**Background**

Contractors who spray rice, orchards and small steep fields need a battery-powered crop-spraying quadcopter that two people can carry to the field edge. They run the machines themselves, six days a week in season, and pay for their own repairs. They already own 12S, 44.4 V, 22 Ah battery packs: 172 x 118 x 237 mm under the handle, 6.1 kg, 25C.

**Goals**

- Carry 16 L (16 kg) of spray liquid.
- Hover for 8 minutes at full load on 80% of one pack.
- Total thrust at least 1.8 times the take-off weight, for gusts.
- Spray at least 4 L/min over a 3 m swath.
- Go from transport to flight in 3 minutes, without tools or loose parts.
- Refill through an opening at least 80 mm wide, wearing wet gloves.
- Let a damaged propeller, drive or landing leg be changed with hand tools.

**Constraints**

- Take-off mass at most 38 kg, the limit of the operators' permit.
- Packed for transport: at most 1.8 m long, 1.1 m wide and 0.65 m high, standing unaided on an 8 degree slope.
- Land at 0.5 m/s with a full tank, without damage.
- Work at 0 to 40 °C in pesticide mist and dust. Leaks must not reach the power electronics.
- 200 machines a year. Production cost at most 4,500 euros without battery, charger and remote control.
- The maker is a small drone builder with machining, sheet-metal, printing, plastics and wiring benches. Regular suppliers cover casting, forging, extrusion, moulding, composites, rubber, springs, circuit boards, heat treatment and plating.

# The design

## What 16 litres does to the loads

My mass budget is 14.2 kg dry, 6.1 kg of battery and 16 kg of liquid: 36.3 kg. The pieces as designed add up to more: 17.1 kg, plus 1.3 kg of leads and hoses. Full take-off mass is then 40.5 kg, and I size for that.

- Hover: 40.5 x 9.81 / 4 = 99 N per rotor.
- Full thrust: 211 N per rotor, an estimate. At a rear arm's hinge, 640 mm away, that bends with 211 x 0.64 = 135 N m.
- Landing, taken as 3 g on four leg sockets: 40.5 x 9.81 x 3 / 4 = 298 N each.

## Fitting the tank, battery and rotors into the packed size

| Choice | Taken | Alternative | Why it loses |
|---|---|---|---|
| Tank | Sunk through the frame, z = 124 to 500 mm | Standing on the frame | 376 mm of tank on a deck at 371 mm ends at 747 mm, over the 650 limit |
| Packing | Arms fold back, level | Arms fold down | A 640 mm arm cannot hang from 340 mm above ground |
| | | Arms unplug | Four power and four liquid couplings to make in the field |
| Propeller | 870 mm | 762 mm | Hover power rises by 870/762, to about 131 A: 8.1 min, no reserve |
| Plates and tubes | Glass-epoxy | Carbon | 0.4 kg lighter and about three times as stiff, but dearer; glass carries the load |
| Nozzles | Under the motors | Separate boom | More mass, and folding joints of its own |

The rotors stand 1,132 mm apart, which leaves 262 mm between neighbouring discs. The tank holds the liquid: 3.9 dm² x 2.5 dm below its shoulder, 8.5 dm² x 0.67 dm above, and some 2.5 L in the domed top, about 18 L in all. The battery stands behind the tank, and pump, power board and camera sit in the nose against its weight.

## A frame made of two thin plates

Two 3 mm G10 plates lie 56 mm apart. An arm's bending becomes a push in one and a pull in the other: 135 / 0.056 = 2.4 kN. Arm roots, posts and side beams join them. The beams have 1.5 mm webs and also carry the clips for the folded arms.

The arm tube is 40 x 36 mm. Its section modulus is 2,160 mm³. At the socket's end, 556 mm from the rotor, 211 x 556 / 2,160 = 54 MPa. At the hose hole I estimate 67 MPa. The wound tube should bear some 250 MPa.

## A hinge that must not rattle

A plain hinge pin has play, and play at the root shakes the motor. So a tongue on the root and a cheek on the arm's socket form two halves of one 7 degree cone. A hand-turned sleeve, M48 x 3, squeezes them together and draws the joint shut. It travels 20 mm, or 6.7 turns. An O-ring under it resists shaking loose. The pivot is an 8 mm shoulder screw in bronze bushes; I estimate 280 MPa in it against a yield of 450.

Rear arms fold 46 degrees first, then the front arms 112 degrees. With the blades laid along the arms, the machine is 1.60 m long and about 0.89 m wide.

## Torque at the rotors

Each propeller is driven directly, without a gearbox to maintain. Hover takes about 3.8 N m against 4.5 rated. Full thrust takes 8 N m at 3,900 rpm, against a 9 N m peak. A 105 rpm/V winding gives 60 / (2π x 105) = 0.091 N m/A, so full thrust draws 88 A of the 100 A allowed. It needs 3,900 / 105 + 88 x 0.031 = 40 V. At 4 x 88 = 352 A that leaves a 44.4 V pack and its leads 4.4 V of sag, or 12 mΩ; their resistance has to be measured.

Two 6001 bearings carry the shaft. The lower one takes the thrust; the upper one slides on a wave spring that preloads both. The bell is also a fan that draws air through the winding.

Blades swing on steel bushes, and O-rings hold them folded by friction. Each blade rises by some 3 degrees from its root, so that its spin offsets part of the lift's bending.

## Keeping liquid away from 400 amps

Every hose joint in the body lies under the lower plate. Only unbroken hose rises through it and runs along each arm. The distribution board has its own room between the plates: a moulded wall, a slit rubber seal round the leads and a foam gasket under the cover.

Two 25 mm² battery leads carry 400 A for seconds, 16 A/mm². They run side by side so that their fields largely cancel at the compass. In each arm the hose is set to a spiral with the motor lead in its turns, so both can stretch as the arm folds.

Eight 110-015 tips pass about 0.59 L/min each at 3 bar, 4.7 L/min together. The bought pump gives 5 L/min at 3.5 bar.

## Landing legs

Each leg is one bent 20 x 1.5 mm tube in two sockets. Touching down on the rear end of the skid's straight part, 298 N acts 166 mm behind and 83 mm outside the rear socket. That is 55 N m, or 55,000 / 375 = 148 MPa against a yield of 276. That is a level landing. Tail first, two skid ends could take the whole 3 g: 296 MPa, over the yield. Their real share has to be worked out; a 2 mm wall would bring even that down to 239 MPa, for 0.2 kg more.

## Processes for 200 machines a year

| Pieces | Material | Process and what it asks |
|---|---|---|
| Frame plates | G10 | Routed flat; rounded inside corners |
| Arm tubes | Filament-wound GRP | Sawn, drilled |
| Arm roots, hubs | 7075-T6 | Milled |
| Arm sockets | 7075-T6 | Turned, then milled |
| Lock sleeves | 6061-T6 | Turned, milled, hard-anodised for wear |
| Motor mounts, side beams, leg sockets | 6061-T6 | Milled |
| Motor bases, bells, posts | 6061-T6 | Turned; the bells' fan milled |
| Motor shafts | Stainless 420 | Turned, hardened, ground |
| Flux rings | Mild steel | Turned, painted |
| Blades | PA6-GF30 | Injection moulded; 800 of each hand a year pay for moulds |
| Arm clips; power-room wall | PA6-GF30; ASA | Injection moulded, with draft |
| Tank | HDPE | Rotomoulded; even 3 mm wall, generous radii |
| Tank rings and caps | HDPE | Turned; too few for moulds |
| Canopy, rear and pump covers | ASA | Thermoformed, trimmed |
| Battery box, tank and camera brackets | 5052-H32 | Laser cut, bent |
| Canopy brackets | PA12 | Printed |
| Legs | 6061-T6 | Tube bent in the softer T4 temper, then aged to T6 |
| Drop rods | Acetal | Turned |
| Seals and pads | EPDM | Cut from sheet |

Motor windings, magnets, bearings, controllers, pump, flow meter, nozzles, fittings and electronics are bought; only the distribution board is made to our own layout.

## Building and repairing it

The lower plate is built up first with roots, posts, pump and board. The arms arrive complete with motor, lead and hose, and are pinned and plugged in while the frame is open. The upper plate closes it; then come pump cover, camera, battery box, electronics, rear cover, tank, canopy, propellers and battery.

A blade comes off after its hub strap. A leg comes off after two cross bolts. A speed controller hangs below its drum on long phase wires while these are unplugged, so the motor can be unscrewed. The controller's own supply lead runs in one piece to the distribution board. Changing a controller or a whole arm therefore means opening the upper plate, which is slower.

## Check against the brief

- **16 L:** met in volume only, about 18 L brim-full; the take-off mass does not yet let it fly with that much.
- **Take-off mass 38 kg:** missed, 40.5 kg with 16 L. Until weight is taken out, the permit allows 13.5 L by this sum, with nothing to spare; the first machine must be weighed to confirm it. Carbon plates and tubes would save only 0.4 of the 2.5 kg. Whether the arm joints and the motors, which hover already loads to 3.8 of 4.5 N m, can lose the rest is still to be worked out, as is the cost. Does the buyer want that, or will 13.5 L a flight do?
- **8 min hover:** to be tested; 22 x 0.8 / 115 A = 9.2 min by estimate.
- **Thrust 1.8 times weight:** to be tested; 844 / 397 = 2.1 by estimate, if the pack holds 40 V at full thrust.
- **4 L/min and 3 m swath:** to be tested; 4.7 L/min by tip rating.
- **3 minutes, no tools or loose parts:** met for the arms and propellers, which need no tools and have no loose parts; the time is to be tested.
- **80 mm filler:** met, 90 mm, with a fluted cap.
- **Hand-tool repairs:** met, as propeller, motor, controller and leg are all screwed on; but a controller means opening the frame.
- **Packed size:** met, 1.60 x 0.89 x 0.583 m against 1.8 x 1.1 x 0.65 m.
- **Carried by two:** met by weight; 17.1 + 1.3 + 6.1 = 24.5 kg with the battery and an empty tank, 12 kg each.
- **The operators' own packs:** met in size, 172 x 118 mm in a box 176 x 122 mm inside, and in current, 25 x 22 = 550 A against 400 A. Do their plugs match the QS12 drawn here? The buyer must say.
- **Six days a week in season:** not shown; the fatigue life of pivots, arm tubes and blades is still to be calculated.
- **8 degree slope:** to be tested; estimated at 10.
- **Landing at 0.5 m/s:** to be tested, once the legs' tail-first load is settled. The lower plate is estimated at 145 MPa against 340.
- **Climate, mist and leaks:** to be tested. The motors are open to air, with only the bearings' lips as seals.
- **Cost:** not costed; parts and work have to be priced against the 4,500 euros before release. Glass instead of carbon, formed covers, a rotomoulded tank and turned caps serve it.

Still open: the glass arms let a motor tilt by about 1.9 degrees at full thrust, and whether the flight controller stays steady with that must be tested. The frame's strength rests on hand calculation, so a frame must first be loaded with 211 N at each rotor. The battery plug is the only isolator, and whoever works it stands between the rear propellers. A switch on the remote, between two cheeks that guard it from knocks, therefore makes the flight controller hold back all four motors' pulses until that person is clear, and again before anyone returns. With four rotors, losing one drive brings the machine down. So the flight controller keeps it inside a fence, at 5 m/s at most and no higher than 15 m above the lowest ground in or around it. A fall from there takes √(2 x 15 / 9.81) = 1.75 s, in which 5 m/s carries it nearly 9 m. The fence is set 30 m from people. The other 21 m are for wind, errors of position and the push of the three remaining rotors until the controller stops them; whether that is enough has to be tested. Flown 3 m above the ground, the machine has room for 15 - 3 = 12 m of rise under that ceiling, counted from the same lowest ground. A steep field with more has to be sprayed in level strips, each with a fence of its own, which is slower.

The model that follows is no lighter yet. I won't release it for flight before the frame, the switch and the fence have passed their tests, nor for 16 L while it weighs more than 38 kg.

design.py (build123d, millimetres) builds the pieces and their assembly, and ends with product, the parts list, where each made piece names the folder of its shop programs. Its other words: bodies: what moves as one, the first standing still; joins: how the copies of a body hold; joints: a tree, each at 0 in the pose drawn; stops: copies that meet at the end of a range; cables: drawn only; order: each copy with the way it comes from, and how far; show: about six seconds of the product at work; beside: lies by the product; bends: pressed aside as the other moves; carries: the load of its use; yearly: how many are made in a year; spec: the ratings, loads, sizes and flows of such a product; drives: what moves each axis; tools: tool points with their payload; balances: it walks, flies, swims or balances. Part 1 of 4:

FILE: design.py
"""Crop-spraying quadcopter, 16 L: 1600 mm wheelbase, 870 mm propellers, 12S. The nose points to -y."""

import functools
import math

from build123d import *


# ---- Layout
ROTOR_XY, ARM_Z = 566, 340
FRONT_AZIMUTH, REAR_AZIMUTH = -38, 52  # of the right arms, from +x
FRONT_REACH, REAR_REACH = 580, 640  # hinge face to rotor axis
FRONT_FOLD, REAR_FOLD = 112, 46  # all four arms fold to the rear, each into its clip
ROTOR_POSE = (10, 38, 110, 48)  # direction of the blades: front left, front right, rear left, rear right
ROTOR_HAND = (1, -1, -1, 1)  # 1 turns anticlockwise from above
VALVE_POSE = (36, 180, 270, 270)  # direction of each anti-drip valve

PLATE_T, FRAME_GAP = 3, 56
FLOOR_Z, DECK_Z = ARM_Z - FRAME_GAP / 2, ARM_Z + FRAME_GAP / 2 + PLATE_T
BELLY_Z = FLOOR_Z - PLATE_T
NOSE_EDGE = [(0, -422), (64, -397), (125, -349), (141, -300)]
PLATE_R, EAR_Y, PIVOT_ROOM = 4, 35.5, 45
NOTCH_Y = 40  # leaves a finger 19 mm between the plates and a front sleeve
TANK_BAY = (101, -137, 91, 28)  # half width, front, rear, corner
BATTERY_Y, BATTERY_BAY = 173, (178, 126)
POST_D, POSTS = 9, [(78, -366), (84, -268), (40, 100), (70, 270)]
BEAM_OFF, BEAM_FROM, EDGE_OFF = 34, 14, 31  # offsets from a folded arm's axis, but the second is the beam's start along it
BEAM_L, BEAM_T, BEAM_WEB, BEAM_RAIL, BEAM_RIB, BEAM_R, BEAM_SCREWS, BEAM_TAP, BEAM_DRILL = 192, 6, 1.5, 3, 8, 5, (10, 86, 182), 8.5, 11
WALL_T, TAIL_WALL_L, TAIL_Y = 3, 220, 287
TAB_W, TAB_IN, TAB_PLAY = 16, 30, 0.3
HATCH_Y, HATCH, HATCH_WINDOW, HATCH_SCREWS = -302, (134, 136, 2), (108, 116), (122, 96)
HATCH_SLOT_Y, HATCH_SLOT, HATCH_R, WINDOW_R = 48, (64, 6), 12, 10
HATCH_GASKET_T, HATCH_SQUEEZE = 4, 1.5  # closed-cell EPDM foam, soft enough for the thin cover to squeeze it all round
HATCH_Z = DECK_Z + HATCH_GASKET_T - HATCH_SQUEEZE
PRESS_NUT_HOLE, PUMP_NUT_HOLE, M3_FREE, M4_FREE, M6_FREE, M3_SINK, M4_SINK, LEAD_IN = 4.2, 5.4, 3.4, 4.5, 6.6, 6.8, 9, 0.6
GROMMET_D, LEAD_GROMMET_D, LEAD_HOLES = 12, 18, [(90, -12), (90, 12)]  # the battery leads pass the tail wall at x and at a height from the arms' axes
# A clip's wall thins to 1.3 at its ends. Each jaw opens 4.25 mm, a strain of 1.1%; it holds some 65 N, which is 0.65 g across the folded arm
CLIP_AT, CLIP_W, CLIP_T, CLIP_MOUTH, CLIP_FOOT, CLIP_SCREWS, CLIP_ACCESS = 186, 48, 1.8, 31.5, 26, 20, 6.5

# ---- Folding hinge: x along the arm from the hinge face, y toward the pivot
ROOT_BACK, ROOT_FLOOR, ROOT_FRONT, ROOT_W, ROOT_BORE, CABLE_BORE = -52, -15, -12, 54, 48, 32
ROOT_SCREWS = [(x, y) for x in (-44, -20) for y in (-21, 21)]
ROOT_TAP, ROOT_DRILL = 9, 12
NECK_D, NOSE_D, NOSE_PLAY, TONGUE_L, TONGUE_Y, MOUTH_R = 53, 44, 0.1, 30, -1, 3
PIVOT_Y, PIVOT_D, LUG_W, LUG_L, LUG_R, LUG_TOP, FORK_GAP, FORK_FLOOR = 33, 8, 16, 9, 5, 20, 22, 20
PIVOT_HOLE, BUSH_D, BUSH_FLANGE, KNUCKLE_T, KNUCKLE_BACK = PIVOT_D + 0.03, 10, 1, 19.8, 9
PIVOT_THREAD = (6, 1, 11)  # of the shoulder screw, whose ground shoulder runs through both lugs
# The root's tongue and the socket's cheek are the two halves of one cone. The sleeve squeezes them together, which draws the last 4 degrees of the fold shut and leaves no play.
CONE_FROM, CONE_ANGLE, CHEEK_Y, CHEEK_R, TONGUE_ROOM = 11, 7, 5, 5, 1
CONE_SLOPE = math.tan(math.radians(CONE_ANGLE))
LOCK_D, LOCK_PITCH, LOCK_THREAD = 48, 3, (37.5, 66)
LOCK_TRAVEL = TONGUE_L + TONGUE_ROOM - CONE_FROM
# An O-ring in the thread's relief, squeezed by 16% under the sleeve's land, keeps the sleeve from shaking loose.
LOCK_RING, LOCK_GROOVE, LAND_D = 2.5, LOCK_THREAD[0] - 1.5 * LOCK_PITCH, LOCK_D + 0.2
SLEEVE_STEP, SLEEVE_THREAD, SLEEVE_TO, SLEEVE_D, GRIP_D, FLUTES, FLUTE_R = 30, 38, 54, 57, 60, 12, 5
# The cross bolt lies level, in the tube's neutral plane; its head ends the sleeve's travel.
TUBE_D, TUBE_WALL, TUBE_SEAT, SOCKET_END, CROSS_BOLT_X, CROSS_HOLE = 40, 2, 20, 84, SLEEVE_TO + LOCK_TRAVEL + 3.5, 4.1
FLUTE_CENTRE, SEAL_T, SEAL_GRIP, SEAL_SLIT, CABLE_Z = SLEEVE_D / 2 + 0.2 + FLUTE_R, 4, 0.6, 0.5, 8


def on_cone(d):
    """(radius, place on the axis) where the lock's cone has this diameter."""
    return d / 2, CONE_FROM + (NECK_D - d) / 2 / CONE_SLOPE


# Turned outlines are (radius, place on the axis) and, where a corner is broken, its chamfer.
TONGUE = [(NOSE_D / 2, 0), (NECK_D / 2, 0), on_cone(NECK_D), (NECK_D / 2 - CONE_SLOPE * (TONGUE_L - CONE_FROM), TONGUE_L, 0.5), (NOSE_D / 2, TONGUE_L)]
SOCKET = [(CABLE_BORE / 2, 0), ((NOSE_D - NOSE_PLAY) / 2, 0), ((NOSE_D - NOSE_PLAY) / 2, CONE_FROM), on_cone(NECK_D), on_cone(LOCK_D), (LOCK_D / 2, LOCK_GROOVE), (NOSE_D / 2, LOCK_GROOVE),
          (NOSE_D / 2, LOCK_THREAD[0]), (LOCK_D / 2, LOCK_THREAD[0]), (LOCK_D / 2, LOCK_THREAD[1] - (LOCK_D - NOSE_D) / 2), (NOSE_D / 2, LOCK_THREAD[1]), (NOSE_D / 2, SOCKET_END, 0.5),
          (TUBE_D / 2 + 0.05, SOCKET_END, 0.5), (TUBE_D / 2 + 0.05, TUBE_SEAT), (CABLE_BORE / 2, TUBE_SEAT, 1.5)]
SLEEVE = [(*on_cone(NECK_D), 0.5), (SLEEVE_D / 2, CONE_FROM, 0.5), (SLEEVE_D / 2, SLEEVE_STEP), (GRIP_D / 2, SLEEVE_STEP, 1), (GRIP_D / 2, SLEEVE_TO, 1.4),
          (LOCK_D / 2, SLEEVE_TO), (LOCK_D / 2, SLEEVE_THREAD), (LAND_D / 2, SLEEVE_THREAD), on_cone(LAND_D)]

# ---- Motor pod: z from the arm's axis, the arm toward -x
POD_D, DRUM_BOTTOM, DRUM_TOP, DRUM_WALL, DRUM_DECK, COVER_T = 103.5, -18, 10, 3, 4, 3.04
POD_BOTTOM = DRUM_BOTTOM - COVER_T
CLAMP_END, RING_END, TUBE_END, CLAMP_ROOT, CLAMP_D, CLAMP_W, CLAMP_FLAT, CLAMP_GAP = -110, -92, -60, -56, 47, 60, 10, 1
CAP_L, CAP_SEAT = 31, 6.5
CAP_X = (RING_END + TUBE_END) / 2
CAP_SCREWS = [(CAP_X + x, y) for x in (-9, 9) for y in (-25.5, 25.5)]
LOCATORS, LOCATOR_HOLE, TUBE_BORE, RING_CHAMFER, CAP_COUNTERBORE = (-105, -97), 3.2, TUBE_D + 0.04, 0.8, 6.35
LEAD_BORE, LEAD_Z, PHASE_HOLE, PHASE_X = 22.5, -5.5, 12, 39  # the lead's plug passes the one, the phase plugs the other
COVER_PCD, BOOT_PCD, BASE_PCD, LIGHT_X, LIGHT_STEM, DRAIN_AT = 92, 29.4, 46, -43, 8, (0, -42)
HOSE_X, HOSE_HOLE, HOSE_D, LEAD_D = -160, 16, 8, 9
# Inside of the 9616 outrunner
BEARING_BORE, BEARING_D, BEARING_W, LOWER_BEARING_Z, UPPER_BEARING_Z = 12, 28, 8, 7, 39.5  # 6001-2RS
PILOT_D, BASE_D, BASE_TOP, COLUMN_D = 34, 56, 16, 36
STATOR_D, STATOR_Z, STATOR_H, SLOTS, POLES, MAGNET_T, AIR_GAP = 96, 18, 16, 36, 42, 1.4, 0.4
RING_BORE, RING_Z, BELL_Z, BELL_FLOOR, BELL_TOP, BOSS_D, BOSS_TOP = STATOR_D + 2 * (AIR_GAP + MAGNET_T), 14, 44, 48.5, 52, 40, 56
COLUMN_TOP, BEARING_SEAT, SLIDING_SEAT = UPPER_BEARING_Z + BEARING_W, BEARING_D - 0.02, BEARING_D + 0.02  # N7 and G7
# The lower bearing is pressed in and takes the thrust. The upper one slides in its seat on a wave spring, 2.4 high when free, which preloads both with 60 N.
WAVE_SPRING, WAVES, WAVE_T, WAVE_GAP = (23, 27.5), 3, 0.4, 1.5
WAVE_Z = UPPER_BEARING_Z - WAVE_GAP
BASE = [(BEARING_SEAT / 2, LOWER_BEARING_Z, 0.4), (PILOT_D / 2 - 0.02, LOWER_BEARING_Z, 0.4), (PILOT_D / 2 - 0.02, DRUM_TOP), (BASE_D / 2, DRUM_TOP, 0.5), (BASE_D / 2, BASE_TOP, 0.5),
        (20, BASE_TOP), (20, STATOR_Z), (COLUMN_D / 2 - 0.02, STATOR_Z), (COLUMN_D / 2 - 0.02, COLUMN_TOP, 0.8), (SLIDING_SEAT / 2, COLUMN_TOP, 0.4), (SLIDING_SEAT / 2, WAVE_Z),
        (12, WAVE_Z), (12, LOWER_BEARING_Z + BEARING_W), (BEARING_SEAT / 2, LOWER_BEARING_Z + BEARING_W)]
SPACER = [(6.1, LOWER_BEARING_Z + BEARING_W), (8, LOWER_BEARING_Z + BEARING_W), (8, UPPER_BEARING_Z, 0.3), (6.1, UPPER_BEARING_Z)]
SHAFT_END, SHAFT_HEAD, SHAFT_TAP, SHAFT_DRILL, SHAFT_RELIEF = LOWER_BEARING_Z + 0.4, (16, 2.5), 11, 14, (1.5, 0.3)
SHAFT = [(0, SHAFT_END), (BEARING_BORE / 2, SHAFT_END, 0.6), (BEARING_BORE / 2, BOSS_TOP - SHAFT_RELIEF[0]), (BEARING_BORE / 2 - SHAFT_RELIEF[1], BOSS_TOP - SHAFT_RELIEF[0]),
         (BEARING_BORE / 2 - SHAFT_RELIEF[1], BOSS_TOP), (SHAFT_HEAD[0] / 2, BOSS_TOP), (SHAFT_HEAD[0] / 2, BOSS_TOP + SHAFT_HEAD[1]), (0, BOSS_TOP + SHAFT_HEAD[1])]
END_WASHER_T = 3
END_WASHER = [(2.65, LOWER_BEARING_Z - END_WASHER_T), (8, LOWER_BEARING_Z - END_WASHER_T), (8, LOWER_BEARING_Z, 0.3), (2.65, LOWER_BEARING_Z)]
# The bell is a radial fan: some 4 L/s of air come in under the flux ring, rise through the winding and leave between the vanes
BELL_BORE, FAN_EYE, FAN_Z, FAN_VANES, FAN_SLOT = 11.97, 68, BELL_Z - 4, 12, 15
BELL = [(BELL_BORE / 2, BELL_FLOOR), (FAN_EYE / 2, BELL_FLOOR), (FAN_EYE / 2, FAN_Z, 0.4), (RING_BORE / 2 - 0.02, FAN_Z, 0.4), (RING_BORE / 2 - 0.02, BELL_Z), (POD_D / 2, BELL_Z, 0.5),
        (POD_D / 2, BELL_TOP, 2), (BOSS_D / 2 - 0.02, BELL_TOP), (BOSS_D / 2 - 0.02, BOSS_TOP, 0.5), (BELL_BORE / 2, BOSS_TOP)]
FLUX_RING = [(RING_BORE / 2, RING_Z), (POD_D / 2, RING_Z), (POD_D / 2, BELL_Z, 0.3), (RING_BORE / 2, BELL_Z, 0.3)]

# ---- Folding propeller
PROP_D, BLADE_X, HUB_Z, HUB_TOP, HUB_D, HUB_END_D, HUB_PCD, HUB_HOLE = 870, 26, 53, 60, 48, 32, 31, 17
BLADE_ROOT_T, KNUCKLE_D, CUFF_L, BLADE_BUSH_D, BLADE_WASHER, STRAP_T, STRAP_WAIST = 6.5, 34, 27, 12, (28, 1), 3.42, 20
# The bolt clamps strap, bush and hub solid. The blade swings on the bush between two O-rings, squeezed by 23%, whose friction holds it folded
O_RING, BLADE_GAP, BLADE_PLAY = 1.5, 1.15, 0.2
BUSH_BORE, BUSH_L, BLADE_FOLD = 6.2, BLADE_ROOT_T + 2 * BLADE_GAP, (-136, 139.5)  # of an anticlockwise blade: it folds either way until it meets its twin
BLADE_Z, STRAP_Z = HUB_TOP + BUSH_L / 2, HUB_TOP + BUSH_L
BLADE_BUSH = [(BUSH_BORE / 2, -BUSH_L / 2), (BLADE_BUSH_D / 2, -BUSH_L / 2), (BLADE_BUSH_D / 2, BUSH_L / 2, 0.3), (BUSH_BORE / 2, BUSH_L / 2)]
# x from the pivot, leading edge y and z, chord, pitch angle, thickness, camber
# The root is solid, and the blade rises from it by some 3 degrees, so that its spin takes the bending of the lift: 11 MPa in hover, 22 MPa at full thrust
BLADE_ROWS = [(20, 16, 0, 32, 0, 6, 0), (35, 17, 2, 35, 5, 6, 0.2), (55, 18, 5, 44, 12, 5.7, 0.8), (80, 22, 8.5, 60, 16, 5.2, 1.6), (105, 24, 10.5, 68, 16.5, 4.8, 2.7), (140, 24, 11.5, 66, 15, 4.5, 3.3),
              (190, 22, 12, 59, 13.5, 4.1, 3.2), (250, 19, 11.5, 50, 10.5, 3.4, 2.7), (310, 15, 11, 41, 8.7, 2.9, 2.2), (360, 11, 10.5, 33, 7.7, 2.4, 1.8), (392, 7, 10, 26, 7, 2.1, 1.4),
              (PROP_D / 2 - BLADE_X, 0, 7, 16, 7, 1.8, 0.8)]
AEROFOIL = [(0.03, 0.55), (0.12, 0.88), (0.3, 1), (0.55, 0.85), (0.8, 0.52)]  # share of the chord, share of the thickness
TRAILING_EDGE = 0.8

# ---- Drop rod and twin nozzle
BOOT_FLANGE, BOOT_END, BOOT_BORE, BARREL_D, BARREL_END, ROD_D, ROD_END, ROD_THREAD, ROD_BORE, PORT_Z = (37, 12.5), -50, 13, 22, -82, 15, -118, (12, 1, 10), 8, -72
BOOT_STEP, BOOT_SLEEVE, ROD_SEAL_GAP = POD_BOTTOM - BOOT_FLANGE[1], (3.2, 4.5, 12), 0.8 * O_RING
BOOT = [(10, POD_BOTTOM), (BOOT_FLANGE[0] / 2, POD_BOTTOM), (BOOT_FLANGE[0] / 2, BOOT_STEP, 0.6), (BARREL_D / 2, BOOT_STEP), (BARREL_D / 2, BOOT_END),
        (BOOT_BORE / 2, BOOT_END, 0.8), (BOOT_BORE / 2, BOOT_STEP + 3), (10, BOOT_STEP + 3)]
ROD_TIP, ROD_HEAD, ROD_NECK, ROD_RELIEF = ROD_END - ROD_THREAD[2], (16, BOOT_STEP + 3), BOOT_BORE + 0.4, (10.6, 2)
ROD = [(0, ROD_HEAD[1] + 4), (ROD_HEAD[0] / 2, ROD_HEAD[1] + 4, 2), (ROD_HEAD[0] / 2, ROD_HEAD[1]), (ROD_NECK / 2, ROD_HEAD[1]), (ROD_NECK / 2, BOOT_END), (BARREL_D / 2, BOOT_END),
       (BARREL_D / 2, BARREL_END, 1), (ROD_D / 2, BARREL_END), (ROD_D / 2, ROD_END), (ROD_RELIEF[0] / 2, ROD_END), (ROD_RELIEF[0] / 2, ROD_END - ROD_RELIEF[1]),
       (ROD_THREAD[0] / 2, ROD_END - ROD_RELIEF[1]), (ROD_THREAD[0] / 2, ROD_TIP, 0.7), (0, ROD_TIP)]
PORT_THREAD, PORT_CORE, PORT_DEPTH, PORT_TAP, PORT_SPOT, PORT_FACE = (9.728, 0.907), 8.8, 13.4, 12, 14.29, 8.5  # G 1/8, with a spot face for the stud's O-ring
VALVE_Z, FORK_Z, FORK_ANGLE, NOZZLE_CAP_AT, NOZZLE_CAP_L = -141, -168, 30, 36, 26
UNION_AT, UNION_SLOPE, UNION_L = (-86, 0, -53), 24, 38

# ---- Landing gear
# The skids reach back under the folded arms, so that it stands on a slope of 10 degrees
LEG_D, LEG_WALL, LEG_BEND, LEG_X, LEG_Y, KNEE_Z, SKID_X, SKID_Y = 20, 1.5, 45, 117, (-295, 130), 228, 200, (-345, 425)
LEG_FLANGE, LEG_SCREWS, LEG_BOSS, LEG_SOCKET_H, LEG_SEAT, LEG_BOLT_Z = (28, 44, 7), (16, 32), 26, 47, 7, 32
LEG_BORE, LEG_POST_D, LEG_POST_TAP, LEG_POST_DRILL = LEG_D + 0.2, 14, 12, 16
LEG_PATH = [(LEG_X, LEG_Y[0], BELLY_Z - LEG_SEAT), (LEG_X, LEG_Y[0], KNEE_Z), (SKID_X, SKID_Y[0], LEG_D / 2), (SKID_X, SKID_Y[1], LEG_D / 2), (LEG_X, LEG_Y[1], KNEE_Z), (LEG_X, LEG_Y[1], BELLY_Z - LEG_SEAT)]

# ---- Canopy: half outlines (x, distance) in planes that fan up from the crease about CANOPY_AXIS
CANOPY_AXIS, CANOPY_WALL, CHIN_Z, ARM_NOTCH = (0, -205, 350), 2, 287, (-287, 380)
CANOPY_BLENDS = (30, 2.5, 2.5, 8, 6, 14, 20)
CANOPY_ROWS = {0: [(0, 243), (34, 232), (40, 229), (84, 206), (95, 194), (135, 162), (157, 96), (163, 22)],
               22: [(0, 216), (34, 209), (40, 205), (84, 190), (96, 171), (139, 146), (160, 90), (164, 22)],
               45: [(0, 185), (34, 182), (40, 179), (86, 169), (96, 146), (146, 127), (163, 84), (166, 22)],
               68: [(0, 160), (34, 159), (40, 157), (88, 153), (97, 127), (154, 113), (165, 78), (167, 22)],
               90: [(0, 153), (34, 153), (40, 152), (91, 151), (99, 124), (159, 112), (168, 76), (169, 22)]}
CHIN_ROW = [(0, 218), (32, 208), (38, 206), (58, 197), (76, 182), (130, 141), (146, 93), (152, 22)]
CANOPY_SCREWS = [(0.45, 0.16), (0.58, 0.85)]  # along and up the chin's side facet
BRACKET_X, BRACKET_Y, BRACKET_H, BRACKET_TOP, BRACKET_PLAY, BRACKET_SCREWS = 106, (-336, -318), 18, 347, 0.4, [(112, -327), (123, -327)]

# ---- Other covers
FORMED_WALL, FORMED_FLANGE = 2, 12
PUMP_COVER_Y, PUMP_COVER, PUMP_COVER_R, PUMP_COVER_DRAFT, PUMP_COVER_SCREWS = -266, (192, 158, 110), 14, 3, (90, 172)
REAR_COVER_FOOT, REAR_COVER_H, REAR_COVER_DRAFT, REAR_COVER_R = [(120, 100), (105, 280)], 46, 7, 14
REAR_COVER_SCREWS = [(126, 112), (120, 185)]

# ---- Tank: rows (z, half width, front, rear, corner) of the cores round which the skin is rolled
TANK_Y, TANK_WALL, TANK_R, TANK_BLEND, PAD, PAD_AT = -50, 3, 14, 2, (14, 170, 3), (115, -15)
SHOULDER_Z, TANK_TOP, TANK_BOTTOM = DECK_Z + PAD[2], 500, 124
TANK_LOWER = [(TANK_BOTTOM + TANK_R, 62, -106, 20, 18), (149, 84, -120, 74, 24), (420, 84, -120, 74, 24)]
TANK_UPPER = [(SHOULDER_Z + TANK_R, 143, -186, 82, 38), (444, 143, -186, 82, 38), (470, 108, -168, 58, 34), (TANK_TOP - TANK_R, 76, -128, 28, 26)]
# The tank's shoulder lies on two pads, and four brackets under the frame are bolted to inserts that are heat-set in blind pockets of its sides
TANK_SIDE, TANK_BOLT_Y, TANK_BOLT_DROP, TANK_INSERT = TANK_LOWER[1][1] + TANK_R, (-75, 30), 20, (7, 10)
TANK_BRACKET, TANK_BRACKET_T, TANK_BRACKET_SCREWS, TANK_BRACKET_SLOT = (22, 30, 30), 1.9, (12.5, 16), 2  # foot, width, leg; screws from the tank and apart
TANK_BOLT_SLOT = 3  # upright, so that the bolts go in wherever the tank comes to rest on its pads
FILLER_D, FILLER_PITCH, NECK_TOP, FILLER_TOP, NECK_FOOT_D, NECK_HEAD_D = 108, 3, 550, 572, 135, 123
RIB, RIB_R, RIB_BLEND = (26, 24, 60), 6, 1
RIB_AT = (0, TANK_Y - NECK_HEAD_D / 2 + 2, NECK_TOP - 6 - RIB[2] / 2)
OUTLET_D, OUTLET_PITCH, OUTLET_END, OUTLET_HOLE, GASKET_T, VENT_D = 38, 2, 108, 32, 2, 12
CAP_SEAT_Z, OUTLET_SEAT_Z = FILLER_TOP + 0.85 * GASKET_T, OUTLET_END - 0.85 * GASKET_T
FILLER_RELIEF, OUTLET_RELIEF = (FILLER_D + 1, 5), (OUTLET_D + 0.6, 3)
# The threaded rings are spin-welded into the neck and the floor
FILLER_BORE, NECK_SPIGOT, NECK_RELIEF = 90, NECK_HEAD_D - 2 * TANK_WALL, (FILLER_D - 4, NECK_TOP + 2, NECK_TOP + 6)
# A narrow bead on the neck presses into the gasket, which stays behind the cap's thread; the cap's flutes are for a wet glove
BEAD_W, BEAD_FOOT, CAP_D, CAP_FLUTES, CAP_FLUTE_R, CAP_FLUTE_DEPTH = 1.2, FILLER_TOP - 1, 120, 18, 6, 2
CAP_FLUTE_CENTRE = CAP_D / 2 + CAP_FLUTE_R - CAP_FLUTE_DEPTH
NECK_RING = [(FILLER_BORE / 2, NECK_TOP - 6), (NECK_SPIGOT / 2, NECK_TOP - 6, 1), (NECK_SPIGOT / 2, NECK_TOP), (NECK_HEAD_D / 2, NECK_TOP), (NECK_HEAD_D / 2, NECK_RELIEF[1], 1),
             (NECK_RELIEF[0] / 2, NECK_RELIEF[1]), (NECK_RELIEF[0] / 2, NECK_RELIEF[2]), (FILLER_D / 2, NECK_RELIEF[2]), (FILLER_D / 2, BEAD_FOOT, 2),
             (FILLER_BORE / 2 + BEAD_W, BEAD_FOOT), (FILLER_BORE / 2 + BEAD_W, FILLER_TOP), (FILLER_BORE / 2, FILLER_TOP)]
FILLER_CAP = [(VENT_D / 2, CAP_SEAT_Z), (FILLER_RELIEF[0] / 2, CAP_SEAT_Z), (FILLER_RELIEF[0] / 2, CAP_SEAT_Z - FILLER_RELIEF[1]), (FILLER_D / 2, CAP_SEAT_Z - FILLER_RELIEF[1]),
              (FILLER_D / 2, NECK_TOP + 4), (CAP_D / 2, NECK_TOP + 4, 0.8), (CAP_D / 2, CAP_SEAT_Z + 5, 4), (VENT_D / 2, CAP_SEAT_Z + 5)]
OUTLET_BORE, OUTLET_FLANGE, OUTLET_NECK = 27, 46, (OUTLET_D - 3, TANK_BOTTOM - 5, TANK_BOTTOM - 2)
OUTLET_RING = [(OUTLET_BORE / 2, OUTLET_END), (OUTLET_D / 2, OUTLET_END, 1.2), (OUTLET_D / 2, OUTLET_NECK[1]), (OUTLET_NECK[0] / 2, OUTLET_NECK[1]), (OUTLET_NECK[0] / 2, OUTLET_NECK[2]),
               (OUTLET_FLANGE / 2, OUTLET_NECK[2]), (OUTLET_FLANGE / 2, TANK_BOTTOM), (OUTLET_HOLE / 2, TANK_BOTTOM), (OUTLET_HOLE / 2, TANK_BOTTOM + TANK_WALL, 0.5), (OUTLET_BORE / 2, TANK_BOTTOM + TANK_WALL)]
OUTLET_CAP_D, OUTLET_CAP_Z, SUMP_D, SUMP_Z = 48, (87, 121), 30, 90.5
OUTLET_CAP = [(0, OUTLET_CAP_Z[0]), (OUTLET_CAP_D / 2, OUTLET_CAP_Z[0], 3), (OUTLET_CAP_D / 2, OUTLET_CAP_Z[1], 0.8), (OUTLET_D / 2, OUTLET_CAP_Z[1]), (OUTLET_D / 2, OUTLET_SEAT_Z + OUTLET_RELIEF[1]),
              (OUTLET_RELIEF[0] / 2, OUTLET_SEAT_Z + OUTLET_RELIEF[1]), (OUTLET_RELIEF[0] / 2, OUTLET_SEAT_Z), (SUMP_D / 2, OUTLET_SEAT_Z), (SUMP_D / 2, SUMP_Z), (0, SUMP_Z)]
OUTLET_PORT_Z, OUTLET_THREAD, OUTLET_SPOT, OUTLET_FACE = 98, (13.157, 1.337), 19.05, 22  # G 1/4, with a spot face for the stud's O-ring

# ---- Battery, electrics and pump
BATTERY, BOX_T, BOX_R, BOX_Z, BOX_LIP, BOX_FLANGE, BOX_SCREWS, BOX_WINDOW = (172, 118, 237), 1.52, 2, 215, 25, 13, (194, 86), (76, 50)
BOX_WINDOW_R, BATTERY_PADS = 12, 80
FLARE_L, FLARE_ANGLE, STRAP_GAP = 18, 30, 31  # the box's ends open to 140 mm, wider than the pack can stray in the bay, and lead it home
BOX_W, BOX_L, BATTERY_Z = BATTERY[0] + 2 * (BOX_T + BOX_R), BATTERY[1] + 2 * (BOX_T + BOX_R), BOX_Z + BOX_T + PAD[2]
BOARD_Y, BOARD, BOARD_SCREWS, STANDOFF_L = -320, (116, 84, 3.2), (106, 74), 16
SOCKET_BODY, PLUG_L, PLUG_R = (21, 24, 10), 18, 3
SOCKET_PINS, AUX_PINS, TERMINAL_PINS, TERMINAL_ROWS = (10.9, 4.2), (5, 1.8), (2.54, 1.5), 7  # pitch and hole: XT120, XT30, power terminal
MOTOR_PEAK_AMPS, BATTERY_LEAD_D = 100, 10
VOLTS, BOARD_R, BOARD_Z = 44.4, 4, BELLY_Z + STANDOFF_L
MOTOR_SOCKETS, MOTOR_SOCKET_Y, TERMINALS, AUX_SOCKETS = (-34.5, 34.5, -11.5, 11.5), 30, [(-14, -14), (14, -14)], [(-44, -14), (44, -14)]
TERMINAL, LUG_T, LUG_END, LUG_TOE_IN = (18, 10), 2.5, 28, 10
# The board has a sealed room of its own: a wall bedded in silicone between the plates, a slit rubber seal round the leads, and a gasket under the cover
ROOM_Y, ROOM, ROOM_WALL, ROOM_R, ROOM_BED, ROOM_DRAFT, ROOM_PEGS = -303, (132, 122), 2, 6, 0.2, 1, (80, 3)
ROOM_WINDOW, ROOM_WINDOW_Z, ROOM_WINDOW_R, ROOM_COLLAR, PAIR_Z = (92, 32), 340, 8, 5, 347
ROOM_BACK = ROOM_Y + ROOM[1] / 2
# Every hose joint lies under the lower plate; only unbroken hose rises through it, behind each arm root
PUMP_Y, PUMP_DROP, PUMP_SCREWS, PUMP_PORT_Y, SUCTION_D, METER_X, PUSH_IN = -278, 30, (64, 50), -228, 10, 56, 20
RISER_X, MANIFOLD_FEET = -90, 36
CAMERA_Y, CAMERA_Z, CAMERA, LAMP_X, LAMP_D = -376, 252, (130, 46, 46), 37, 20
CAMERA_BRACKET_Y, CAMERA_BRACKET_W, CAMERA_BRACKET_SCREWS = -371, 20, 80
FLIGHT_AT, POWER_AT, RECEIVER_AT, GNSS_AT, AERIAL_AT = (0, -288), (0, -340), (-100, -305), (-30, -222), (-122, -140)
CHARGER_AT, CHARGER, REMOTE_AT, PHONE_AT, PHONE_LEAN = (-184, -697, 4), (226, 250, 132), (116, -532, 2), (120, -615), 18

UP, DOWN = (Align.CENTER, Align.CENTER, Align.MIN), (Align.CENTER, Align.CENTER, Align.MAX)
X, Y, Z = Vector(1, 0, 0), Vector(0, 1, 0), Vector(0, 0, 1)


# ================================================================ Places

class Arm:
    """One arm's frames. hinge has y toward the pivot, level and pod have z up, folded lies on the folded tube beside the pivot."""

    def __init__(self, k):
        self.k, self.side, self.rear = k, (-1, 1)[k % 2], k > 1
        self.name = ("front left", "front right", "rear left", "rear right")[k]
        azimuth, self.reach, self.fold = (REAR_AZIMUTH, REAR_REACH, REAR_FOLD) if self.rear else (FRONT_AZIMUTH, FRONT_REACH, FRONT_FOLD)
        self.azimuth = azimuth if self.side > 0 else 180 - azimuth
        self.centre = Pos(self.side * ROTOR_XY, ROTOR_XY if self.rear else -ROTOR_XY, ARM_Z)
        self.pod = self.centre * Rot(0, 0, self.azimuth)
        self.level = self.pod * Pos(-self.reach, 0, 0)
        self.hinge = self.level * Rot(0 if self.side > 0 else 180, 0, 0)
        self.pivot = self.level * Pos(0, self.side * PIVOT_Y, 0)
        self.folded = self.hinge * Pos(0, PIVOT_Y, 0) * Rot(0, 0, self.fold) * Pos(0, -PIVOT_Y, 0)
        self.beam = self.folded * Pos(BEAM_FROM, BEAM_OFF, 0) * Rot(-90, 0, 0)
        self.clip = self.folded * Pos(CLIP_AT, 0, 0) * Rot(0, 90, 0)
        self.rotor = self.centre * Rot(0, 0, ROTOR_POSE[k])
        self.blades = [self.rotor * Rot(0, 0, turn) * Pos(BLADE_X, 0, 0) for turn in (0, 180)]
        self.nozzle = self.centre * Rot(0, 0, VALVE_POSE[k])
        self.jets = [self.nozzle * Pos(0, 0, FORK_Z) * Rot(180 + s * FORK_ANGLE, 0, 0) * Pos(0, 0, NOZZLE_CAP_AT) for s in (-1, 1)]


ARMS = [Arm(k) for k in range(4)]


def at(place, x=0, y=0, z=0):
    return (place * Pos(x, y, z)).position


def way(place, x=0, y=0, z=0):
    return (at(place, x, y, z) - place.position).normalized()


def facing(point, direction):
    return Plane(point, z_dir=direction).location


def both(points):
    return [(s * x, y) for x, y in points for s in (-1, 1)]


def grid(pitch, y=0):
    return [(a * pitch[0] / 2, y + b * pitch[1] / 2) for b in (-1, 1) for a in (-1, 1)]


def circle_of(diameter, count=4, start=45):
    return [(diameter / 2 * math.cos(a), diameter / 2 * math.sin(a)) for a in (math.radians(start + 360 * k / count) for k in range(count))]


def chin_facet(along, up):
    """Where a right canopy screw bears, and the outward normal there."""
    low, high = ([Vector(x, CANOPY_AXIS[1] - r, z) for x, r in row[5:7]] for row, z in ((CHIN_ROW, CHIN_Z), (CANOPY_ROWS[0], CANOPY_AXIS[2])))
    a, b = (p + (q - p) * along for p, q in (low, high))
    return a + (b - a) * up, (low[1] - low[0]).cross(b - a).normalized()


def flip_x(v, side):
    return Vector(side * v.X, v.Y, v.Z)


CHIN_POINTS, (CHIN_NORMAL, _) = zip(*[chin_facet(*place) for place in CANOPY_SCREWS])
CHIN = [(flip_x(p, s), flip_x(CHIN_NORMAL, s)) for s in (-1, 1) for p in CHIN_POINTS]
TAIL_WALL = Pos(-TAIL_WALL_L / 2, TAIL_Y, ARM_Z) * Rot(90, 0, 0)
BOARD_PLACE = Pos(0, BOARD_Y, BOARD_Z)
BOARD_TOP = BOARD_PLACE * Pos(0, 0, BOARD[2])
LEG_SOCKETS = [Pos(s * LEG_X, y, BELLY_Z) for s in (-1, 1) for y in LEG_Y]
ROOT_HOLES = [tuple(at(a.level, x, y))[:2] for a in ARMS for x, y in ROOT_SCREWS]
LEG_POSTS = [tuple(p.position)[:2] for p in LEG_SOCKETS]
BEAM_HOLES = [tuple(at(a.beam, x, 0, BEAM_T / 2))[:2] for a in ARMS for x in BEAM_SCREWS]
LEG_HOLES = [tuple(at(p, x, y))[:2] for p in LEG_SOCKETS for x, y in grid(LEG_SCREWS)]
CAMERA_HOLES = both([(CAMERA_BRACKET_SCREWS / 2, CAMERA_BRACKET_Y)])
TANK_BRACKETS = [Pos(s * TANK_SIDE, y, BELLY_Z) * Rot(0, 0, 90 - 90 * s) for s in (-1, 1) for y in TANK_BOLT_Y]
TANK_BOLTS = [p * Pos(0, 0, -TANK_BOLT_DROP) * Rot(0, 90, 0) for p in TANK_BRACKETS]
TANK_BRACKET_HOLES = [(TANK_BRACKET_SCREWS[0], s * TANK_BRACKET_SCREWS[1] / 2) for s in (-1, 1)]
TANK_NUTS = [tuple(at(p, x, y))[:2] for p in TANK_BRACKETS for x, y in TANK_BRACKET_HOLES]
RISERS = [tuple(at(a.level, RISER_X))[:2] for a in ARMS]
MANIFOLD_Y = RISERS[0][1]
MANIFOLD_HOLES, PEG_HOLES = both([(MANIFOLD_FEET / 2, MANIFOLD_Y)]), both([(ROOM_PEGS[0] / 2, ROOM_BACK + ROOM_COLLAR)])
LOWER_NUTS = grid(PUMP_COVER_SCREWS, PUMP_COVER_Y) + CAMERA_HOLES + grid(BOX_SCREWS, BATTERY_Y)
UPPER_NUTS = grid(HATCH_SCREWS, HATCH_Y) + both(REAR_COVER_SCREWS)
PUMP_GROMMET, AERIAL_GROMMET, CAMERA_GROMMET, SIGNAL_GROMMET = (56, -266), (-126, -112), (0, -392), (-4, -222)
BELLY_GROMMETS, DECK_GROMMETS = [PUMP_GROMMET, AERIAL_GROMMET, CAMERA_GROMMET, *RISERS], [CAMERA_GROMMET, SIGNAL_GROMMET]
LOWER_HOLES = {M4_FREE: ROOT_HOLES + both(POSTS) + LEG_HOLES, M3_FREE: both(BRACKET_SCREWS) + [AERIAL_AT] + BEAM_HOLES + MANIFOLD_HOLES + PEG_HOLES, M6_FREE: LEG_POSTS,
               PRESS_NUT_HOLE: LOWER_NUTS + grid(BOARD_SCREWS, BOARD_Y), PUMP_NUT_HOLE: grid(PUMP_SCREWS, PUMP_Y) + TANK_NUTS, GROMMET_D: BELLY_GROMMETS}
UPPER_HOLES = {M4_FREE: ROOT_HOLES + both(POSTS), PRESS_NUT_HOLE: UPPER_NUTS, GROMMET_D: DECK_GROMMETS}
UPPER_SINKS = [(M3_FREE, M3_SINK, BEAM_HOLES), (M4_FREE, M4_SINK, LEG_POSTS)]


# ================================================================ Sketches

def corners(outline):
    """A turned outline with its chamfers drawn out."""
    points = []
    for before, p, after in zip(outline[-1:] + outline, outline, outline[1:] + outline[:1]):
        here = Vector(p[:2])
        points += [tuple(here + (Vector(q[:2]) - here).normalized() * p[2])[:2] for q in (before, after)] if len(p) > 2 else [p]
    return points


def half_section(outline, along_x=False):
    with BuildSketch(Plane.XY if along_x else Plane.XZ) as sketch:
        Polygon(*[p[::-1] if along_x else p for p in corners(outline)], align=None)
    return sketch.sketch


def turned(outline):
    with BuildPart() as part:
        revolve(half_section(outline), Axis.Z)
    return part.part


def bored(d, mouth, floor, lead_in):
    """The outline of a bore's room, chamfered at its mouth."""
    return [(0, mouth), (d / 2 + lead_in, mouth), (d / 2, mouth + math.copysign(lead_in, floor - mouth)), (d / 2, floor), (0, floor)]


def drilled(d, depth, core=None, thread_depth=0):
    """The room of a drilled hole that goes down from z = 0; with core, d is a thread of thread_depth."""
    r = (core or d) / 2
    mouth = [(d / 2, 0), (d / 2, -thread_depth), (r, -thread_depth)] if core else [(r, 0)]
    return turned([(0, 0), *mouth, (r, -depth), (0, -depth - r * math.tan(math.radians(20)))])


def octagon(z, half, front, rear, corner, radius=0):
    with BuildSketch(Plane.XY.offset(z)) as sketch:
        right = [(half - corner, front), (half, front + corner), (half, rear - corner), (half - corner, rear)]
        Polygon(*right, *[(-x, y) for x, y in right[::-1]], align=None)
        if radius:
            fillet(sketch.vertices(), radius)
    return sketch.sketch


def barrel(d, x, half_length):
    """Four tangents and four arcs round a circle of diameter d and circles of diameter x at both ends."""
    sine = (d - x) / 2 / half_length
    cosine = math.sqrt(1 - sine * sine)
    with BuildSketch() as sketch:
        with BuildLine():
            for s in (1, -1):
                big, small = (d / 2 * sine, d / 2 * cosine), (half_length + x / 2 * sine, x / 2 * cosine)
                ThreePointArc((-big[0], s * big[1]), (0, s * d / 2), (big[0], s * big[1]))
                ThreePointArc((s * small[0], -small[1]), (s * (half_length + x / 2), 0), (s * small[0], small[1]))
                for t in (1, -1):
                    Line((s * big[0], t * big[1]), (s * small[0], t * small[1]))
        make_face()
    return sketch.sketch


def clamp_section(x):
    """The clamp across the tube: round above and below, drawn out to a flat on each side."""
    r, corner = CLAMP_D / 2, Vector(CLAMP_W / 2, CLAMP_FLAT)
    turn = math.atan2(corner.Y, corner.X) + math.acos(r / corner.length)
    u, v = r * math.cos(turn), r * math.sin(turn)
    with BuildSketch(Plane.YZ.offset(x)) as sketch:
        with BuildLine():
            for s in (1, -1):
                ThreePointArc((-u, s * v), (0, s * r), (u, s * v))
                Polyline((s * u, v), (s * corner.X, corner.Y), (s * corner.X, -corner.Y), (s * u, -v))
        make_face()
    return sketch.sketch


# ================================================================ Frame

TAIL_TABS = (TAB_IN, TAIL_WALL_L - TAB_IN)


def plate_sketch():
    front, rear = ARMS[1], ARMS[3]
    ear = at(rear.level, ROOT_FRONT, -EAR_Y)
    tail = at(rear.folded, BEAM_FROM + BEAM_L + 6, EDGE_OFF)
    side = [at(front.level, 66, -NOTCH_Y), at(front.level, ROOT_FRONT, -NOTCH_Y), at(front.level, ROOT_FRONT, PIVOT_ROOM), at(front.folded, BEAM_FROM + 4, EDGE_OFF), ear,
            at(rear.level, ROOT_FRONT, PIVOT_ROOM), at(rear.folded, BEAM_FROM + 4, EDGE_OFF), tail]
    right = NOSE_EDGE + [(p.X, p.Y) for p in side]
    with BuildSketch() as sketch:
        Polygon(*right, *[(-x, y) for x, y in right[:0:-1]], align=None)
        fillet(sketch.vertices(), PLATE_R)
        add(octagon(0, *TANK_BAY, radius=TANK_R), mode=Mode.SUBTRACT)
        with Locations((0, BATTERY_Y)):
            RectangleRounded(*BATTERY_BAY, 3.5, mode=Mode.SUBTRACT)
        with Locations(*[tuple(at(TAIL_WALL, tab, 0, WALL_T / 2))[:2] for tab in TAIL_TABS]):
            SlotCenterToCenter(TAB_W, WALL_T + TAB_PLAY, mode=Mode.SUBTRACT)
    return sketch.sketch


def frame_plate(holes, window=None, sinks=()):
    with BuildPart() as plate:
        with BuildSketch():
            add(plate_sketch())
            for d, places in holes.items():
                with Locations(*places):
                    Circle(d / 2, mode=Mode.SUBTRACT)
            if window:
                with Locations((0, HATCH_Y)):
                    RectangleRounded(*window, WINDOW_R, mode=Mode.SUBTRACT)
        extrude(amount=PLATE_T)
        for d, sink, places in sinks:
            with Locations(*[(x, y, PLATE_T) for x, y in places]):
                CounterSinkHole(d / 2, sink / 2, PLATE_T, 90)
    return plate.part


def make_lower_plate():
    return frame_plate(LOWER_HOLES)


def make_upper_plate():
    return frame_plate(UPPER_HOLES, HATCH_WINDOW, UPPER_SINKS)


def make_board_cover():
    with BuildPart() as cover:
        with BuildSketch():
            RectangleRounded(*HATCH[:2], HATCH_R)
            with Locations(*grid(HATCH_SCREWS)):
                Circle(M3_FREE / 2, mode=Mode.SUBTRACT)
            with Locations((0, HATCH_SLOT_Y)):
                SlotOverall(*HATCH_SLOT, mode=Mode.SUBTRACT)
        extrude(amount=HATCH[2])
    return cover.part


def make_hatch_gasket():
    with BuildPart() as gasket:
        with BuildSketch():
            RectangleRounded(*HATCH[:2], HATCH_R)
            RectangleRounded(*HATCH_WINDOW, WINDOW_R, mode=Mode.SUBTRACT)
            with Locations(*grid(HATCH_SCREWS)):
                Circle(M3_FREE / 2, mode=Mode.SUBTRACT)
        extrude(amount=HATCH_GASKET_T)
    return gasket.part


def room_body(wall):
    with BuildPart() as body:
        with BuildSketch():
            RectangleRounded(*(size + 2 * wall for size in ROOM), ROOM_R + wall)
        extrude(amount=FRAME_GAP - ROOM_BED, taper=ROOM_DRAFT)
    return body.part


def make_power_wall():
    """Goes round the distribution board, on two pegs; plugs and lugs pass the collared window in its back."""
    pegs = [(x, y - ROOM_Y) for x, y in PEG_HOLES]
    with BuildPart() as wall:
        add(room_body(ROOM_WALL))
        with Locations(*pegs):
            Box(8, 8, ROOM_WALL, align=UP)
            Cylinder(ROOM_PEGS[1] / 2, PLATE_T - 0.5, align=DOWN)
        for grow, mode in ((0.6 * ROOM_WALL, Mode.ADD), (0, Mode.SUBTRACT)):
            with BuildSketch(Plane.XZ):
                with Locations((0, ROOM_WINDOW_Z - FLOOR_Z)):
                    RectangleRounded(*(size + 2 * grow for size in ROOM_WINDOW), ROOM_WINDOW_R + grow)
            extrude(amount=-ROOM[1] / 2 - ROOM_COLLAR, mode=mode)
        add(room_body(0), mode=Mode.SUBTRACT)
    return wall.part


SOCKET_Z, PAIR_X = BOARD_Z + BOARD[2] + SOCKET_BODY[2] / 2, BATTERY_LEAD_D / 2 + 1


def make_lead_seal():
    """Squeezes the four motor leads and the two battery leads by a tenth; slit from each hole, and closed by its seat."""
    holes = [(x, SOCKET_Z, LEAD_D, -90) for x in MOTOR_SOCKETS] + [(s * PAIR_X, PAIR_Z, BATTERY_LEAD_D, 90) for s in (-1, 1)]
    with BuildPart() as seal:
        with BuildSketch():
            RectangleRounded(*(size + 2 * SEAL_GRIP for size in ROOM_WINDOW), ROOM_WINDOW_R + SEAL_GRIP)
            for x, z, d, turn in holes:
                with Locations(Pos(x, z - ROOM_WINDOW_Z) * Rot(0, 0, turn)):
                    Circle(0.9 * d / 2, mode=Mode.SUBTRACT)
                    Rectangle(ROOM_WINDOW[1], SEAL_SLIT, align=(Align.MIN, Align.CENTER), mode=Mode.SUBTRACT)
        extrude(amount=SEAL_T)
    return seal.part


CLIP_HOLES = [CLIP_AT - BEAM_FROM + s * CLIP_SCREWS / 2 for s in (-1, 1)]


def beam_pockets():
    """Between the ribs that take the screws of the plates and of the clip."""
    ribs = sorted({*BEAM_SCREWS, *CLIP_HOLES})
    with BuildSketch(Plane.XY.offset(BEAM_T)) as pockets:
        for a, b in zip(ribs, ribs[1:]):
            with Locations(((a + b) / 2, 0)):
                RectangleRounded(b - a - BEAM_RIB, FRAME_GAP - 2 * BEAM_RAIL, BEAM_R)
    return pockets.sketch


def make_side_beam():
    """The shear web between the plates, along each folded arm."""
    with BuildPart() as beam:
        Box(BEAM_L, FRAME_GAP, BEAM_T, align=(Align.MIN, Align.CENTER, Align.MIN))
        extrude(beam_pockets(), BEAM_WEB - BEAM_T, mode=Mode.SUBTRACT)
        with Locations(*[(x, 0, BEAM_T) for x in CLIP_HOLES]):
            Hole(1.5, BEAM_T)
        with Locations(*[Pos(x, s * FRAME_GAP / 2, BEAM_T / 2) * Rot(-90 * s, 0, 0) for s in (-1, 1) for x in BEAM_SCREWS]):
            add(drilled(3, BEAM_DRILL, 2.5, BEAM_TAP), mode=Mode.SUBTRACT)
    return beam.part


def make_tail_wall():
    with BuildPart() as panel:
        with BuildSketch():
            Rectangle(TAIL_WALL_L, FRAME_GAP - 0.4, align=(Align.MIN, Align.CENTER))
            with Locations(*[(tab, 0) for tab in TAIL_TABS]):
                Rectangle(TAB_W, FRAME_GAP + 2 * PLATE_T - 0.6)
            with Locations((TAIL_WALL_L / 2, 0)):
                Circle(GROMMET_D / 2, mode=Mode.SUBTRACT)
            with Locations(*[(TAIL_WALL_L / 2 + x, z) for x, z in LEAD_HOLES]):
                Circle(LEAD_GROMMET_D / 2, mode=Mode.SUBTRACT)
        extrude(amount=WALL_T)
    return panel.part


POST = [(0, 0), (POST_D / 2, 0, 0.4), (POST_D / 2, FRAME_GAP, 0.4), (0, FRAME_GAP)]


def make_post():
    with BuildPart() as post:
        revolve(half_section(POST), Axis.Z)
        with Locations(Pos(0, 0, FRAME_GAP), Rot(180, 0, 0)):
            add(drilled(4, ROOT_DRILL, 3.3, ROOT_TAP), mode=Mode.SUBTRACT)
    return post.part


LEG_POST = [(0, 0), (LEG_POST_D / 2, 0, 0.4), (LEG_POST_D / 2, FRAME_GAP, 0.4), (0, FRAME_GAP)]


def make_leg_post():
    """Hands a leg's bending on to both plates."""
    with BuildPart() as post:
        revolve(half_section(LEG_POST), Axis.Z)
        with Locations(Pos(0, 0, FRAME_GAP)):
            add(drilled(4, ROOT_DRILL, 3.3, ROOT_TAP), mode=Mode.SUBTRACT)
        with Locations(Rot(180, 0, 0)):
            add(drilled(6, LEG_POST_DRILL, 5, LEG_POST_TAP), mode=Mode.SUBTRACT)
    return post.part

def arm_clip_blank():
    """A springy C round the folded tube, on a hollow foot toward +y."""
    r = TUBE_D / 2
    with BuildPart() as clip:
        with BuildSketch() as section:
            Circle(r + CLIP_T)
            Rectangle(CLIP_FOOT, BEAM_OFF, align=(Align.CENTER, Align.MIN))
            with BuildSketch(mode=Mode.SUBTRACT) as window:
                Rectangle(CLIP_FOOT - 2 * CLIP_T, BEAM_OFF - CLIP_T, align=(Align.CENTER, Align.MIN))
                Circle(r + CLIP_T, mode=Mode.SUBTRACT)
                fillet(window.vertices(), 1)
            Circle(r, mode=Mode.SUBTRACT)
            lip = -math.sqrt(r * r - (CLIP_MOUTH / 2) ** 2)
            with Locations((0, lip)):
                Rectangle(3 * r, r, align=(Align.CENTER, Align.MAX), mode=Mode.SUBTRACT)
            for s in (-1, 1):
                x = CLIP_MOUTH / 2
                Polygon((s * x, lip), (s * (x + 3), lip - 6), (s * (x + 3 + CLIP_T), lip - 6), (s * (x + CLIP_T), lip), align=None)
        for s in (-1, 1):
            extrude(section.sketch, CLIP_W / 2, dir=(0, 0, s), taper=0.6)
    return clip.part


def make_arm_clip():
    with BuildPart() as clip:
        add(arm_clip_blank())
        for d, y in ((M3_FREE, BEAM_OFF), (CLIP_ACCESS, TUBE_D / 2)):
            with Locations(*[Pos(0, y, s * CLIP_SCREWS / 2) * Rot(90, 0, 0) for s in (-1, 1)]):
                Cylinder(d / 2, 2 * CLIP_T + 2, mode=Mode.SUBTRACT)
    return clip.part


def make_leg_socket():
    with BuildPart() as socket:
        with BuildSketch():
            RectangleRounded(*LEG_FLANGE[:2], 5)
            with Locations(*grid(LEG_SCREWS)):
                Circle(2, mode=Mode.SUBTRACT)
        extrude(amount=-LEG_FLANGE[2])
        Cylinder(LEG_BOSS / 2, LEG_SOCKET_H, align=DOWN)
        Hole(M6_FREE / 2, LEG_SEAT)
        revolve(half_section(bored(LEG_BORE, -LEG_SOCKET_H, -LEG_SEAT, LEAD_IN)), Axis.Z, mode=Mode.SUBTRACT)
        with Locations((0, 0, -LEG_BOLT_Z)):
            Cylinder(M4_FREE / 2, LEG_BOSS + 2, rotation=(0, 90, 0), mode=Mode.SUBTRACT)
    return socket.part


def landing_leg(side):
    path = [flip_x(Vector(p), side) for p in LEG_PATH]
    with BuildPart() as leg:
        with BuildLine() as line:
            here = path[0]
            for a, b, c in zip(path, path[1:], path[2:]):
                u, v = (b - a).normalized(), (c - b).normalized()
                setback = LEG_BEND * math.tan(math.radians(u.get_angle(v) / 2))
                Line(here, b - u * setback)
                here = b + v * setback
                TangentArc(b - u * setback, here, tangent=u)
            Line(here, path[-1])
        with BuildSketch(Plane(path[0], x_dir=X, z_dir=-Z)):
            Circle(LEG_D / 2)
            Circle(LEG_D / 2 - LEG_WALL, mode=Mode.SUBTRACT)
        sweep(path=line.line)
        with Locations(*[(side * LEG_X, y, BELLY_Z - LEG_BOLT_Z) for y in LEG_Y]):
            Cylinder(M4_FREE / 2, LEG_D + 2, rotation=(0, 90, 0), mode=Mode.SUBTRACT)
    return leg.part


def make_right_leg():
    return landing_leg(1)


def make_left_leg():
    return landing_leg(-1)


def bent_strip(points, t, inner, plane):
    """The section of a bent strip whose middle line runs through points."""
    with BuildSketch(plane) as sketch:
        with BuildLine() as line:
            FilletPolyline(*points, radius=inner + t / 2)
        trace(line.line, t)
    return sketch.sketch


BOX_H, BOX_SIDE_L = BELLY_Z - BOX_T - BOX_Z, BATTERY[1] - 6
STRAP_LIP = BOX_LIP - 5


def make_battery_box():
    """Hangs under the lower plate; its flared ends are notched for the strap."""
    t, x, y = BOX_T, (BOX_W - BOX_T) / 2, (BOX_L - BOX_T) / 2
    with BuildPart() as box:
        wing = [(x + BOX_FLANGE, BOX_H + t / 2), (x, BOX_H + t / 2), (x, t / 2)]
        extrude(bent_strip(wing + [(-u, v) for u, v in wing[::-1]], t, BOX_R, Plane.XZ), BOX_SIDE_L / 2, both=True)
        end = [tuple(Vector(y, BOX_LIP) + Vector(0, FLARE_L).rotate(Axis.Z, -FLARE_ANGLE))[:2], (y, BOX_LIP), (y, t / 2)]
        extrude(bent_strip(end + [(-u, v) for u, v in end[::-1]], t, BOX_R, Plane.YZ), BOX_SIDE_L / 2, both=True)
        with Locations((0, 0, STRAP_LIP)):
            Box(STRAP_GAP, 2 * BOX_L, BOX_H, align=UP, mode=Mode.SUBTRACT)
        with BuildSketch(Plane.YZ):
            with Locations((0, BOX_H / 2)):
                RectangleRounded(*BOX_WINDOW, BOX_WINDOW_R)
        extrude(amount=BOX_W, both=True, mode=Mode.SUBTRACT)
        with Locations(*[(u, v, BOX_H) for u, v in grid(BOX_SCREWS)]):
            Cylinder(M3_FREE / 2, 4 * t, mode=Mode.SUBTRACT)
    return box.part


CAMERA_DROP = BELLY_Z - CAMERA_Z
CAMERA_SCREW_Z, CAMERA_LEG = (CAMERA_DROP - 10, CAMERA_DROP + 10), CAMERA_DROP + 20


def make_camera_bracket():
    t, x = BOX_T, (CAMERA[0] + BOX_T) / 2
    with BuildPart() as bracket:
        extrude(bent_strip([(x, -CAMERA_LEG), (x, -t / 2), (-x, -t / 2), (-x, -CAMERA_LEG)], t, BOX_R, Plane.XZ), CAMERA_BRACKET_W / 2, both=True)
        with Locations(*both([(CAMERA_BRACKET_SCREWS / 2, 0)])):
            Cylinder(M3_FREE / 2, 4 * t, mode=Mode.SUBTRACT)
        with Locations(*[(0, 0, -z) for z in CAMERA_SCREW_Z]):
            Cylinder(M3_FREE / 2, 3 * x, rotation=(0, 90, 0), mode=Mode.SUBTRACT)
    return bracket.part


# ================================================================ Folding arm

def lug_plan(x0, x1, rounded):
    """A lug round the pivot, seen along it."""
    with BuildSketch() as sketch:
        with Locations(((x0 + x1) / 2, PIVOT_Y)):
            Rectangle(x1 - x0, LUG_W)
        fillet([v for v in sketch.vertices() if rounded(v)], LUG_R)
    return sketch.sketch


def knuckle_plan():
    return lug_plan(-LUG_L, KNUCKLE_BACK, lambda v: v.X < 0 or v.Y > PIVOT_Y)


def cable_mouth(builder):
    """The edge of the cable way in the hinge face, over which lead and hose slide as the arm folds."""
    return [e for e in builder.edges().filter_by(GeomType.CIRCLE) if abs(e.radius - CABLE_BORE / 2) < 0.01 and abs(e.arc_center.X) < 0.01]


def make_arm_root():
    """Block between the plates, neck, pivot fork, and the tapered tongue that the sleeve draws onto the socket's nose."""
    r = NECK_D / 2
    with BuildPart() as root:
        with BuildSketch(Plane.YZ.offset(ROOT_BACK)):
            RectangleRounded(ROOT_W, FRAME_GAP, 2)
        extrude(amount=ROOT_FRONT - ROOT_BACK)
        with BuildSketch(Plane.YZ.offset(ROOT_FRONT)) as neck:
            Circle(r)
            Rectangle(PIVOT_Y + LUG_W / 2, 2 * LUG_TOP, align=(Align.MIN, Align.CENTER))
            fillet([v for v in neck.vertices() if 0 < v.X < r], LUG_R)
            with Locations((FORK_FLOOR, 0)):
                RectangleRounded(2 * LUG_W, FORK_GAP, LUG_R, align=(Align.MIN, Align.CENTER), mode=Mode.SUBTRACT)
        extrude(amount=-ROOT_FRONT)
        for s in (-1, 1):
            extrude(Pos(0, 0, s * FORK_GAP / 2) * lug_plan(0, LUG_L, lambda v: v.X > 1), s * (LUG_TOP - FORK_GAP / 2))
        with BuildPart():
            revolve(half_section(TONGUE, along_x=True), Axis.X)
            split(bisect_by=Plane.XZ.offset(-TONGUE_Y))
        revolve(half_section(bored(ROOT_BORE, ROOT_BACK, ROOT_FLOOR, LEAD_IN), along_x=True), Axis.X, mode=Mode.SUBTRACT)
        Cylinder(CABLE_BORE / 2, -2 * ROOT_BACK, rotation=(0, 90, 0), mode=Mode.SUBTRACT)
        fillet(cable_mouth(root), MOUTH_R)
        with Locations((0, PIVOT_Y)):
            Cylinder(PIVOT_HOLE / 2, FRAME_GAP, mode=Mode.SUBTRACT)
        with Locations(*[Rot(turn, 0, 0) * Pos(x, y, FRAME_GAP / 2) for turn in (0, 180) for x, y in ROOT_SCREWS]):
            add(drilled(4, ROOT_DRILL, 3.3, ROOT_TAP), mode=Mode.SUBTRACT)
    return root.part


def make_root_seal():
    """Squeezes lead and hose by a tenth; slit from both holes, so that it goes round them, and closed by its seat."""
    with BuildPart() as seal:
        with BuildSketch():
            Circle(ROOT_BORE / 2 + SEAL_GRIP)
            for s, d in ((1, LEAD_D), (-1, HOSE_D)):
                with Locations(Rot(0, 0, 90 * s) * Pos(CABLE_Z, 0)):
                    Circle(0.9 * d / 2, mode=Mode.SUBTRACT)
                    Rectangle(ROOT_BORE, SEAL_SLIT, align=(Align.MIN, Align.CENTER), mode=Mode.SUBTRACT)
        extrude(amount=SEAL_T)
    return seal.part
